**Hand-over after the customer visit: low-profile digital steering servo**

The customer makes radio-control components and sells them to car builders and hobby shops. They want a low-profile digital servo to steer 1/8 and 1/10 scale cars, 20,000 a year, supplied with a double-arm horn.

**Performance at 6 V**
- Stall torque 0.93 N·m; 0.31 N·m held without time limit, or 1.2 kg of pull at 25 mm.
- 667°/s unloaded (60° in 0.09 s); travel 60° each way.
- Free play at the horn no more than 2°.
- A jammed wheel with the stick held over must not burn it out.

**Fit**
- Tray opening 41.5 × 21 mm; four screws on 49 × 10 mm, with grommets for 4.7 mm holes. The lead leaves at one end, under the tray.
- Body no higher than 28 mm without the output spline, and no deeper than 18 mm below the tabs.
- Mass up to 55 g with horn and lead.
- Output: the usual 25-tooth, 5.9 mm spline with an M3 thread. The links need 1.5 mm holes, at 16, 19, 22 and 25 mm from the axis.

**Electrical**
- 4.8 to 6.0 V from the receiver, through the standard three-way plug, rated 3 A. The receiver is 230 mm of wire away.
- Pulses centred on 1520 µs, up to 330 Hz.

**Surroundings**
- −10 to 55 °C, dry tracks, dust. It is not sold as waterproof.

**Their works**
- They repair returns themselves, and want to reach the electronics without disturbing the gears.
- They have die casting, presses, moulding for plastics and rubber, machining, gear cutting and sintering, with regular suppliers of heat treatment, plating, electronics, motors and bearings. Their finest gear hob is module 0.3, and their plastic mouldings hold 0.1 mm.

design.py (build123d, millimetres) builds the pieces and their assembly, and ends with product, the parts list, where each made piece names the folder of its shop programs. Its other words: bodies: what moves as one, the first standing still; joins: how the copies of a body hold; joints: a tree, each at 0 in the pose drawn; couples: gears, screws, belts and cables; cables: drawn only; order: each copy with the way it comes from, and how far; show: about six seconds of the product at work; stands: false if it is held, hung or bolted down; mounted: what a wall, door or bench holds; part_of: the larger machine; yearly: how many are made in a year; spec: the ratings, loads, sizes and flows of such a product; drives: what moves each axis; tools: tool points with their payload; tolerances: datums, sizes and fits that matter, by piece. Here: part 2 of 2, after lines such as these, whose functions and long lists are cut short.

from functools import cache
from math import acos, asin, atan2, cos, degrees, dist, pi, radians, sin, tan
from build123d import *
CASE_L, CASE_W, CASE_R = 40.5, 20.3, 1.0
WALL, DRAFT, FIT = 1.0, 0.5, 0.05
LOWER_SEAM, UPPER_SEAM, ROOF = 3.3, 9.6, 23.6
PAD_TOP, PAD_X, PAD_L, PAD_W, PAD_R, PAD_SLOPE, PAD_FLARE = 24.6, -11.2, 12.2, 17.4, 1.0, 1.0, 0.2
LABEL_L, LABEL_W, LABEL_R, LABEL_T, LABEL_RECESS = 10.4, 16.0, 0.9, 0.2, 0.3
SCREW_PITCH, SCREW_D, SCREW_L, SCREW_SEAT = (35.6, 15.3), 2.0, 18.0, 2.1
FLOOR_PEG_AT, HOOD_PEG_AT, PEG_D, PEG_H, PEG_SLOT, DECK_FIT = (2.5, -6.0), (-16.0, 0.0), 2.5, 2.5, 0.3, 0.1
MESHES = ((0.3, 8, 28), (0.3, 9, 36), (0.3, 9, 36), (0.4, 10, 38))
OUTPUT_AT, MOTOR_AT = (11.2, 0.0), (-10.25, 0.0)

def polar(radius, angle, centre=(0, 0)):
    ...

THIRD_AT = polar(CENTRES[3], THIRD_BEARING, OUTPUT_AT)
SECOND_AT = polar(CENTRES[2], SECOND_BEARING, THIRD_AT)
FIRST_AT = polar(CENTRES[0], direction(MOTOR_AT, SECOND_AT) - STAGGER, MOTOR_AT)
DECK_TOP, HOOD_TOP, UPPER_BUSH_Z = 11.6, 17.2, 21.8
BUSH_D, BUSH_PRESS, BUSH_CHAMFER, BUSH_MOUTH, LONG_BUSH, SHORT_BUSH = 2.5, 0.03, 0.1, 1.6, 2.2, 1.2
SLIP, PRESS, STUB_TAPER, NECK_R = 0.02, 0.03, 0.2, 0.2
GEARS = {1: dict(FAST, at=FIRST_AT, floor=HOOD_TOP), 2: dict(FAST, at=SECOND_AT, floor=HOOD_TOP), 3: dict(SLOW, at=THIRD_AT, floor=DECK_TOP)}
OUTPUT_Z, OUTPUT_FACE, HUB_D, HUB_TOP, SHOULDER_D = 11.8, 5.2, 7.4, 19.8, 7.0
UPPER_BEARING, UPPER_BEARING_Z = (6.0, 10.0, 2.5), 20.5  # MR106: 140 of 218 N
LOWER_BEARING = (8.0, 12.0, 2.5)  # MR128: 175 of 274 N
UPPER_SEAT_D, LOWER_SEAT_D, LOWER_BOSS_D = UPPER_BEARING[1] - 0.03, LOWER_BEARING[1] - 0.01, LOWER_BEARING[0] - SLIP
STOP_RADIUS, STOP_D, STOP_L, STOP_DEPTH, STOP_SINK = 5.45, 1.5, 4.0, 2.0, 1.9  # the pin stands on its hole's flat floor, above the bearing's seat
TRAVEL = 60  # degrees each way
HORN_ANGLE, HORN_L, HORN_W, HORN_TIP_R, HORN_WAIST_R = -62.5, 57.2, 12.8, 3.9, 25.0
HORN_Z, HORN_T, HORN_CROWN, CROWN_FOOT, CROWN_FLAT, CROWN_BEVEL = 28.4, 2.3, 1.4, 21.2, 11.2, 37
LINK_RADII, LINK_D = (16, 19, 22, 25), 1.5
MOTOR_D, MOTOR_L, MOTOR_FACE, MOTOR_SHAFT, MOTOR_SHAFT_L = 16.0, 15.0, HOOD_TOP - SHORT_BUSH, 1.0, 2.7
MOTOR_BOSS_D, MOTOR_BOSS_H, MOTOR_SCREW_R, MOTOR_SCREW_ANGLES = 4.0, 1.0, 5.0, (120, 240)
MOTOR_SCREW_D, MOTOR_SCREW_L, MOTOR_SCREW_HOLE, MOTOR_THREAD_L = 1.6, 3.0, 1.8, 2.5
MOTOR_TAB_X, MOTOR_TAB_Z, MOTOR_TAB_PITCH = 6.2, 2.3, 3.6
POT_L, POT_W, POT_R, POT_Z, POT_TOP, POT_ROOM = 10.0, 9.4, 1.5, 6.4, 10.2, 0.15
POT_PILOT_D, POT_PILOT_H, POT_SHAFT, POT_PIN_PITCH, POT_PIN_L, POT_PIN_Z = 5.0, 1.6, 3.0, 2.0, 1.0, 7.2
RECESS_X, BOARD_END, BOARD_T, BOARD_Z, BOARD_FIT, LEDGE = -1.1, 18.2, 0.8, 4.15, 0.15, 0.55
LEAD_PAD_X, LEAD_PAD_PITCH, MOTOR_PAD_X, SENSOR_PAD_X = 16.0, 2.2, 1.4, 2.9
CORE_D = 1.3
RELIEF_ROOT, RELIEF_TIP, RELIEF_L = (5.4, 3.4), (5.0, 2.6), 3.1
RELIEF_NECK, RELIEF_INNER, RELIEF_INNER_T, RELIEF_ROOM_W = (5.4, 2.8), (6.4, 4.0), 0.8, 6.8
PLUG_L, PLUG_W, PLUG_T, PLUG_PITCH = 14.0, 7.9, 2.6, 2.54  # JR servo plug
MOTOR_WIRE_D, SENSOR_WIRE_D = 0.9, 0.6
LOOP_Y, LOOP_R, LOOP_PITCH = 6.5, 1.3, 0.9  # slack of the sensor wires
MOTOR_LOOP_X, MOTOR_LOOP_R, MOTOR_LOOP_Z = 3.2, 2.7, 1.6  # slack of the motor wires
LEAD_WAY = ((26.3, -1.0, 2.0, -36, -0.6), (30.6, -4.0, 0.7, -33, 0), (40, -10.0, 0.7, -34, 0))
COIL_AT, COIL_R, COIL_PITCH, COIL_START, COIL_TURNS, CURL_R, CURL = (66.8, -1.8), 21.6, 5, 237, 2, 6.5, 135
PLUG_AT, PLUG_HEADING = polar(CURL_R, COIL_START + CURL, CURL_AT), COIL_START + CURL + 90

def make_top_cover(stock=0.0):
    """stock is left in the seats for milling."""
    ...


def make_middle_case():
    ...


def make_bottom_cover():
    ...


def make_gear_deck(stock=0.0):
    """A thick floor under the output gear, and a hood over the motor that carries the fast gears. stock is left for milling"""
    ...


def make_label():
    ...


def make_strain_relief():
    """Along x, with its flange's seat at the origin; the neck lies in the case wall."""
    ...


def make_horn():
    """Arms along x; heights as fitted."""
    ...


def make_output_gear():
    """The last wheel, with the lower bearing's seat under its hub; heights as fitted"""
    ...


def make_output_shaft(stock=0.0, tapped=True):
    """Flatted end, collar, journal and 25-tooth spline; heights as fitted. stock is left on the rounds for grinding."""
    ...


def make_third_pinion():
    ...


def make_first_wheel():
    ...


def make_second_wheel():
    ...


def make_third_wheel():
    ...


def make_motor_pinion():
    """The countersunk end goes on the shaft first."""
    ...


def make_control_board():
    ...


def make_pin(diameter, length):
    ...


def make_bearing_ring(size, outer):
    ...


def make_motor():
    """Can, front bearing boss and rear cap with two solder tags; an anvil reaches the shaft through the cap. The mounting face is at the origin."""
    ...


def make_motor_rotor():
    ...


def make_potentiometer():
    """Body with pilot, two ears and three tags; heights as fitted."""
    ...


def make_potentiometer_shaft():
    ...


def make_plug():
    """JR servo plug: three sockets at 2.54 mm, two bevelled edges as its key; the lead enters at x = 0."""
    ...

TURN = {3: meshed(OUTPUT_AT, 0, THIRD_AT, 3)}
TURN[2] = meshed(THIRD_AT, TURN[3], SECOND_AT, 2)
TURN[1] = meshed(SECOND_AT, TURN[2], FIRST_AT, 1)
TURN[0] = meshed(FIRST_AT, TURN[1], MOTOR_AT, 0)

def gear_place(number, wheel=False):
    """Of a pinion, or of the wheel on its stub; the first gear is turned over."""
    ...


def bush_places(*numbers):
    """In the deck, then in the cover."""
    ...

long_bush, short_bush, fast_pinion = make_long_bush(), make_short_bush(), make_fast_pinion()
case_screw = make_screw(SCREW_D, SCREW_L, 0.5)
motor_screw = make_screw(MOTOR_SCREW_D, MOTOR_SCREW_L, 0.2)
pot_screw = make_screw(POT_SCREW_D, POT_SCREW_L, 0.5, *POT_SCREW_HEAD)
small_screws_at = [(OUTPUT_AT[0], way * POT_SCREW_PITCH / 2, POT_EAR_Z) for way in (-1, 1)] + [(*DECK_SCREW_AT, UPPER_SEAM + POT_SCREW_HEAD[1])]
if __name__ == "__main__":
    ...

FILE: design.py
    assembly = Compound(children=[
        Location((0, 0, 0)) * make_top_cover(),  # Top cover-1
        Location((0, 0, 0)) * make_middle_case(),  # Middle case-1
        Location((0, 0, 0)) * make_bottom_cover(),  # Bottom cover-1
        Location((0, 0, 0)) * make_gear_deck(),  # Gear deck-1
        Location((PAD_X, 0, PAD_TOP - LABEL_RECESS)) * make_label(),  # Label-1
        Location((CASE_L / 2, 0, LOWER_SEAM)) * make_strain_relief(),  # Strain relief-1
        Location((*OUTPUT_AT, 0), (0, 0, HORN_ANGLE)) * make_horn(),  # Horn-1
        Location((*OUTPUT_AT, 0)) * make_output_gear(),  # Output gear-1
        Location((*OUTPUT_AT, 0)) * make_output_shaft(),  # Output shaft-1
        Location((*polar(STOP_RADIUS, 0, OUTPUT_AT), OUTPUT_Z + OUTPUT_FACE - STOP_DEPTH)) * make_pin(STOP_D, STOP_L),  # Stop pin-1
        Location((*OUTPUT_AT, UPPER_BEARING_Z)) * make_bearing_ring(UPPER_BEARING, True),  # Upper bearing outer ring-1
        Location((*OUTPUT_AT, UPPER_BEARING_Z)) * make_bearing_ring(UPPER_BEARING, False),  # Upper bearing inner ring-1
        Location((*OUTPUT_AT, OUTPUT_Z)) * make_bearing_ring(LOWER_BEARING, True),  # Lower bearing outer ring-1
        Location((*OUTPUT_AT, OUTPUT_Z)) * make_bearing_ring(LOWER_BEARING, False),  # Lower bearing inner ring-1
        gear_place(3) * make_third_pinion(),  # Third pinion-1
        gear_place(3, wheel=True) * make_third_wheel(),  # Third wheel-1
        *[gear_place(number) * fast_pinion for number in (1, 2)],  # Fast pinion
        gear_place(2, wheel=True) * make_second_wheel(),  # Second wheel-1
        gear_place(1, wheel=True) * make_first_wheel(),  # First wheel-1
        *[place * long_bush for place in bush_places(3)],  # Long bush
        *[place * short_bush for place in bush_places(1, 2)],  # Short bush
        Location((*MOTOR_AT, MOTOR_FACE)) * make_motor(),  # Motor-1
        Location((*MOTOR_AT, MOTOR_FACE)) * make_motor_rotor(),  # Motor rotor-1
        Location((*MOTOR_AT, MOTOR_FACE + MOTOR_SHAFT_L), (180, 0, -TURN[0])) * make_motor_pinion(),  # Motor pinion-1
        *[Location((*polar(MOTOR_SCREW_R, angle, MOTOR_AT), HOOD_TOP)) * motor_screw for angle in MOTOR_SCREW_ANGLES],  # Motor screw, thread lock
        Location((*OUTPUT_AT, 0)) * make_potentiometer(),  # Potentiometer-1
        Location((*OUTPUT_AT, 0)) * make_potentiometer_shaft(),  # Potentiometer shaft-1
        *[Location(at, (180, 0, 0)) * pot_screw for at in small_screws_at],  # Small screw
        Location((0, 0, BOARD_Z)) * make_control_board(),  # Control board-1
        *[Location((x * SCREW_PITCH[0] / 2, y * SCREW_PITCH[1] / 2, SCREW_SEAT), (180, 0, 0)) * case_screw for x in (-1, 1) for y in (-1, 1)],  # Case screw
        Location((*PLUG_AT, PLUG_T / 2), (0, 0, PLUG_HEADING)) * make_plug(),  # Plug-1
    ])


def on_case(point, way):
    return ["case", list(point), list(way)]


def lead_core(side):
    """One core of the lead, from its pad through the strain relief and round the coil on the floor to the plug."""
    offset = side * CORE_D
    points = [on_case((LEAD_PAD_X, side * LEAD_PAD_PITCH, BOARD_Z - CORE_D / 2), (1, 0, 0)),
              on_case((CASE_L / 2 - WALL - RELIEF_INNER_T, offset, LOWER_SEAM), (1, 0, 0)),
              on_case((CASE_L / 2 + RELIEF_L, offset, LOWER_SEAM), (1, 0, 0))]
    coil = [(*polar(COIL_R - COIL_PITCH * turn / 360, COIL_START + turn, COIL_AT), CORE_D / 2, COIL_START + turn + 90, 0)
            for turn in range(0, 360 * COIL_TURNS + 1, 60)]
    for x, y, z, heading, slope in (*LEAD_WAY, *coil):
        points.append(on_case((*polar(offset, heading + 90, (x, y)), z), (*polar(1, heading), slope)))
    for depth in (0, PLUG_L / 8):
        end = polar(side * PLUG_PITCH, PLUG_HEADING + 90, polar(depth, PLUG_HEADING, PLUG_AT))
        points.append(on_case((*end, PLUG_T / 2), (*polar(1, PLUG_HEADING), 0)))
    return points


def motor_wire(side):
    """From the motor's tag once round a loop that rises to its pad: the slack lets it be soldered with the board out of the case."""
    y, high = side * MOTOR_TAB_PITCH / 2, BOARD_Z - MOTOR_WIRE_D / 2
    centre, rise = (MOTOR_LOOP_X, y + side * MOTOR_LOOP_R), high - MOTOR_LOOP_Z
    loop = [on_case((*polar(MOTOR_LOOP_R, side * (turn - 90), centre), MOTOR_LOOP_Z + rise * (turn / 270) ** 2), (*polar(1, side * turn), 0))
            for turn in (0, 90, 180, 270)]
    return [on_case((MOTOR_AT[0] + MOTOR_TAB_X, y, MOTOR_TAB_Z), (1, 0, 0)), *loop, on_case((MOTOR_PAD_X, y, high), (*polar(1, -side * 50), 0))]


def sensor_wire(side):
    """From the sensor's tag round a loop to its pad: the slack lets the board swing out of the case to be soldered."""
    y, x = side * POT_PIN_PITCH, SENSOR_PAD_X + (side - 1) * LOOP_PITCH
    low = BOARD_Z + BOARD_T + SENSOR_WIRE_D / 2
    return [on_case((OUTPUT_AT[0] - POT_L / 2 - POT_PIN_L, y, POT_PIN_Z), (-1, 0, 0)), on_case((x, LOOP_Y, low + 2 * LOOP_R), (0, 1, 0)),
            on_case((x, LOOP_Y + LOOP_R, low + LOOP_R), (0, 0, -1)), on_case((x, LOOP_Y, low), (0, -1, 0)),
            on_case((x, y + POT_PIN_PITCH, low), (0, -1, 0)), on_case((SENSOR_PAD_X, y, low), (SENSOR_PAD_X - x, -1, 0))]


def made(folder, material, finish, **more):
    return {"folder": folder, "material": material, "finish": finish, **more}


def bought(name, finish, material, grams, **more):
    return {"bought": name, "finish": finish, "material": material, "grams": grams, **more}


def hinge(name, body, at, z, **more):
    return {"name": name, "type": "hinge", "on": "case", "moves": body, "at": [*at, z], "axis": [0, 0, 1], **more}


def from_above(*copies):
    return {"put": list(copies), "from": [0, 0, 1], "travel": 30}


def from_below(*copies):
    return {"put": list(copies), "from": [0, 0, -1], "travel": 30}


NYLON, BLACK = "PA6-GF30", "#2e2e31 plastic"
GEAR_ALLOY, PINION_STEEL, HARD_ANODISED = "aluminium 7075-T6", "alloy steel 42CrMo4", "#55524c hard anodised"
MOTOR = "coreless DC motor 16 x 15, 6 V, 25600 rpm, 1.55 ohm, 3.9 A and 8.4 mN m stalled, 125 C winding, knurled shaft"
SENSOR = "servo potentiometer 5 kohm, 220 degrees, split flatted acetal shaft"
UPPER, LOWER = "open ball bearing MR106 6 x 10 x 2.5", "open ball bearing MR128 8 x 12 x 2.5"
DECK_BUSHES, COVER_BUSHES = ("Long bush-1", "Short bush-1", "Short bush-2"), ("Long bush-2", "Short bush-3", "Short bush-4")

product = {
    "name": "Low-profile digital RC steering servo",
    "yearly": 20000,
    "pieces": {
        "Top cover": made("top_cover", NYLON, BLACK),
        "Middle case": made("middle_case", "aluminium 6061-T6", "#c4c7c9 anodised"),
        "Bottom cover": made("bottom_cover", NYLON, BLACK),
        "Gear deck": made("gear_deck", NYLON, BLACK),
        "Horn": made("horn", NYLON, BLACK),
        "Label": made("label", "PET", "#f9535b plastic"),
        "Strain relief": made("strain_relief", "rubber NBR", "black rubber"),
        "Output gear": made("output_gear", GEAR_ALLOY, HARD_ANODISED),
        "Output shaft": made("output_shaft", "stainless steel 316", "stainless steel"),
        "Third wheel": made("third_wheel", GEAR_ALLOY, HARD_ANODISED),
        "Second wheel": made("second_wheel", GEAR_ALLOY, HARD_ANODISED),
        "First wheel": made("first_wheel", GEAR_ALLOY, HARD_ANODISED),
        "Third pinion": made("third_pinion", PINION_STEEL, "steel"),
        "Fast pinion": made("fast_pinion", PINION_STEEL, "steel"),
        "Motor pinion": made("motor_pinion", "brass C360", "brass"),
        "Long bush": made("long_bush", "brass C360", "brass"),
        "Short bush": made("short_bush", "brass C360", "brass"),
        "Control board": made("control_board", "FR4", "red"),
        "Motor": bought(MOTOR, "nickel", "steel", 14.9, threads=[
            {"male": False, "d": MOTOR_SCREW_D, "pitch": 0.35, "from": [*polar(MOTOR_SCREW_R, angle), 0], "to": [*polar(MOTOR_SCREW_R, angle), -MOTOR_THREAD_L]}
            for angle in MOTOR_SCREW_ANGLES]),
        "Motor rotor": bought(MOTOR, "steel", "steel", 0.12),  # the shaft alone: the cup winding turns too, but is weighed with the motor
        "Potentiometer": bought(SENSOR, "black plastic", "PBT", 1.0),
        "Potentiometer shaft": bought(SENSOR, "black plastic", "acetal (POM)", 0.08),
        "Upper bearing outer ring": bought(UPPER, "steel", "bearing steel 100Cr6", 0.4),
        "Upper bearing inner ring": bought(UPPER, "steel", "bearing steel 100Cr6", 0.2),
        "Lower bearing outer ring": bought(LOWER, "steel", "bearing steel 100Cr6", 0.45),
        "Lower bearing inner ring": bought(LOWER, "steel", "bearing steel 100Cr6", 0.25),
        "Stop pin": bought("coiled spring pin ISO 8750 1.5 x 4", "steel", "spring steel", 0.04),
        "Case screw": bought("thread-forming screw for plastics 2 x 18, pan head, cross recess PH0", "blackened steel", "steel", 0.42, threads=[
            {"male": True, "d": SCREW_D, "pitch": -0.7, "from": [0, 0, 0], "to": [0, 0, -SCREW_L]}]),
        "Motor screw, thread lock": {"bought": "ISO7045 M1.6x3"},
        "Small screw": {"bought": "TAPPING 1.4x3.5"},
        "Plug": bought("JR servo plug, 3 crimped sockets at 2.54 mm, 3 A", "black plastic", "PA6", 0.5),
    },
    "bodies": {
        "case": ["Top cover-1"],
        "output": ["Output gear-1", "Output shaft-1", "Horn-1", "Stop pin-1", "Upper bearing inner ring-1", "Lower bearing outer ring-1", "Potentiometer shaft-1"],
        "third gear": ["Third pinion-1", "Third wheel-1"],
        "second gear": ["Fast pinion-2", "Second wheel-1"],
        "first gear": ["Fast pinion-1", "First wheel-1"],
        "rotor": ["Motor rotor-1", "Motor pinion-1"],
    },
    "joins": [
        ["Label-1", "Top cover-1", "glue"],
        ["Horn-1", "Output shaft-1", "press"],  # pushed on by hand; the M3 screw that holds it in a car is the owner's to fit
        ["Output gear-1", "Output shaft-1", "press"],
        ["Stop pin-1", "Output gear-1", "press"],
        ["Upper bearing outer ring-1", "Top cover-1", "press"],  # the shaft's collar shuts it in from below
        ["Lower bearing outer ring-1", "Output gear-1", "press"],
        ["Third wheel-1", "Third pinion-1", "press"],
        ["Second wheel-1", "Fast pinion-2", "press"],
        ["First wheel-1", "Fast pinion-1", "press"],
        ["Motor pinion-1", "Motor rotor-1", "press"],
        ["Potentiometer shaft-1", "Output shaft-1", "press"],  # the split blade only springs in its slot, and slides out by hand
        *[[bush, "Gear deck-1", "press"] for bush in DECK_BUSHES],  # each bush is shut in by its pinion's shoulder
        *[[bush, "Top cover-1", "press"] for bush in COVER_BUSHES],
        ["Control board-1", "Middle case-1", "glue"],  # two dabs of silicone on the ledge, which peel for a repair
    ],
    "joints": [
        hinge("output", "output", OUTPUT_AT, UPPER_BEARING_Z, range=[-TRAVEL, TRAVEL]),  # the controller's range; the stop pin meets its blocks at 90 each way
        hinge("third gear", "third gear", THIRD_AT, HOOD_TOP + WALL),
        hinge("second gear", "second gear", SECOND_AT, HOOD_TOP + WALL),
        hinge("first gear", "first gear", FIRST_AT, HOOD_TOP + WALL),
        hinge("motor", "rotor", MOTOR_AT, MOTOR_FACE),
    ],
    "couples": [
        {"follows": "third gear", "drive": "output", "ratio": -MESHES[3][2] / MESHES[3][1], "between": ["Third pinion-1", "Output gear-1"]},
        {"follows": "second gear", "drive": "third gear", "ratio": -MESHES[2][2] / MESHES[2][1], "between": ["Fast pinion-2", "Third wheel-1"]},
        {"follows": "first gear", "drive": "second gear", "ratio": -MESHES[1][2] / MESHES[1][1], "between": ["Fast pinion-1", "Second wheel-1"]},
        {"follows": "motor", "drive": "first gear", "ratio": -MESHES[0][2] / MESHES[0][1], "between": ["Motor pinion-1", "First wheel-1"]},
    ],
    "drives": [{"joint": "output", "by": ["Motor-1", "Motor rotor-1"], "rated": 0.31, "peak": 0.93, "speed": 667, "brake": False}],
    "tools": [{"on": "Horn-1", "at": [*polar(LINK_RADII[-1], HORN_ANGLE, OUTPUT_AT), HORN_Z + HORN_T], "payload_kg": 1.2}],
    # Rails: 4.8 to 6 V from the receiver, 2.9 A at stall, by the red and brown cores to J1; 3.3 V, 10 mA, from the board's regulator.
    # Command: the orange core, J1, to the gate of the microcontroller's timer.
    # Motor: the four-MOSFET bridge, J2, two 26 AWG wires; a 20 milliohm shunt in its return gives the current limit.
    # It brakes by both lower MOSFETs; there is no mechanical brake.
    # Potentiometer: 3.3 V, wiper and ground, J3, three 30 AWG wires, to the microcontroller's converter.
    # There is no stop button: the receiver's switch cuts the supply.
    "cables": [
        *[{"d": CORE_D, "finish": colour, "through": lead_core(side)}
          for side, colour in ((1, "#6b3f35 plastic"), (0, "#e0303c plastic"), (-1, "#ff9540 plastic"))],
        *[{"d": MOTOR_WIRE_D, "finish": colour, "through": motor_wire(side)} for side, colour in ((1, "red plastic"), (-1, "black plastic"))],
        *[{"d": SENSOR_WIRE_D, "finish": colour, "through": sensor_wire(side)} for side, colour in ((-1, "red plastic"), (0, "white plastic"), (1, "black plastic"))],
    ],
    # The gears are greased as they go in, and the motor's cradle takes its paste. All wires are soldered by hand before the board is seated,
    # and the plug is crimped on the lead beforehand; these are no steps of the list
    "order": [
        {"put": ["Gear deck-1"]},
        # the pinion is pressed flush with the shaft's end, against an anvil under the shaft, and then passes the hood's pilot hole
        {"group": "motor", "steps": [{"put": ["Motor-1", "Motor rotor-1"]}, from_above("Motor pinion-1")]},
        from_above(*DECK_BUSHES),
        from_below("@motor"),
        from_above("Motor screw, thread lock-1", "Motor screw, thread lock-2"),
        from_below("Potentiometer-1", "Potentiometer shaft-1"),
        from_below("Small screw-1", "Small screw-2"),
        {"group": "output", "steps": [{"put": ["Output gear-1"]}, from_above("Output shaft-1", "Stop pin-1"),
                                      from_below("Lower bearing outer ring-1", "Lower bearing inner ring-1")]},
        from_above("@output"),
        {"group": "first gear", "steps": [{"put": ["Fast pinion-1"]}, from_below("First wheel-1")]},
        from_above("@first gear"),
        {"group": "third gear", "steps": [{"put": ["Third pinion-1"]}, from_above("Third wheel-1")]},
        from_above("@third gear"),
        {"group": "second gear", "steps": [{"put": ["Fast pinion-2"]}, from_above("Second wheel-1")]},
        from_above("@second gear"),
        {"group": "cover", "steps": [{"put": ["Top cover-1"]}, from_below(*COVER_BUSHES),
                                     from_below("Upper bearing outer ring-1", "Upper bearing inner ring-1")]},
        from_above("@cover"),
        from_below("Small screw-3"),
        from_below("Middle case-1"),
        from_below("Control board-1"),
        from_below("Strain relief-1"),
        from_below("Bottom cover-1"),
        from_below("Case screw-1", "Case screw-2", "Case screw-3", "Case screw-4"),
        from_above("Label-1"),
        from_above("Horn-1"),
        from_above("Plug-1"),
    ],
    "show": [
        {"move": {"output": TRAVEL}, "seconds": 1.2},
        {"move": {"output": -TRAVEL}, "seconds": 2.0},
        {"move": {"output": TRAVEL / 3}, "seconds": 1.2},
        {"move": {"output": -TRAVEL / 3}, "seconds": 0.8},
        {"move": {"output": 0}, "seconds": 0.8},
    ],
    "tolerances": {
        "Gear deck": {"features": [{"at": [*at, z], "d": d, "size": "JS8", "position": 0.03} for at, z, d in (
            (OUTPUT_AT, OUTPUT_Z + 1, LOWER_BOSS_D), (MOTOR_AT, MOTOR_FACE + 0.7, MOTOR_BOSS_D + SLIP),
            (FLOOR_PEG_AT, DECK_TOP + 1, PEG_D - SLIP), (HOOD_PEG_AT, HOOD_TOP + 1, PEG_D - SLIP),
            *[(gear["at"], gear["floor"] - 0.6, BUSH_D) for gear in GEARS.values()])]},
        "Top cover": {"features": [{"at": [*at, z], "d": d, "size": "JS8", "position": 0.03} for at, z, d in (
            (OUTPUT_AT, UPPER_BEARING_Z + 1, UPPER_SEAT_D), (FLOOR_PEG_AT, DECK_TOP + 1.5, PEG_D),
            *[(gear["at"], UPPER_BUSH_Z + 0.6, BUSH_D) for gear in GEARS.values()])]},
        **{name: {"features": [{"at": [0, 0, 0.5], "size": "H8", "position": 0.02}]} for name in ("Long bush", "Short bush")},
        "Motor pinion": {"features": [{"at": [0, 0, 0.5], "size": [0, 0.035], "position": 0.04}]},
    },
    "stands": False,
    "mounted": ["Top cover-1"],
    "part_of": "radio-controlled car",
    "spec": {
        "grams": 46.4,
        "volts": 6,
        "mates": [["Top cover-1", "holes 49 x 10"]],
        "celsius": [-10, 55],
        "loads": [{"joint": "output", "newton_metres": 0.93}],
    },
}
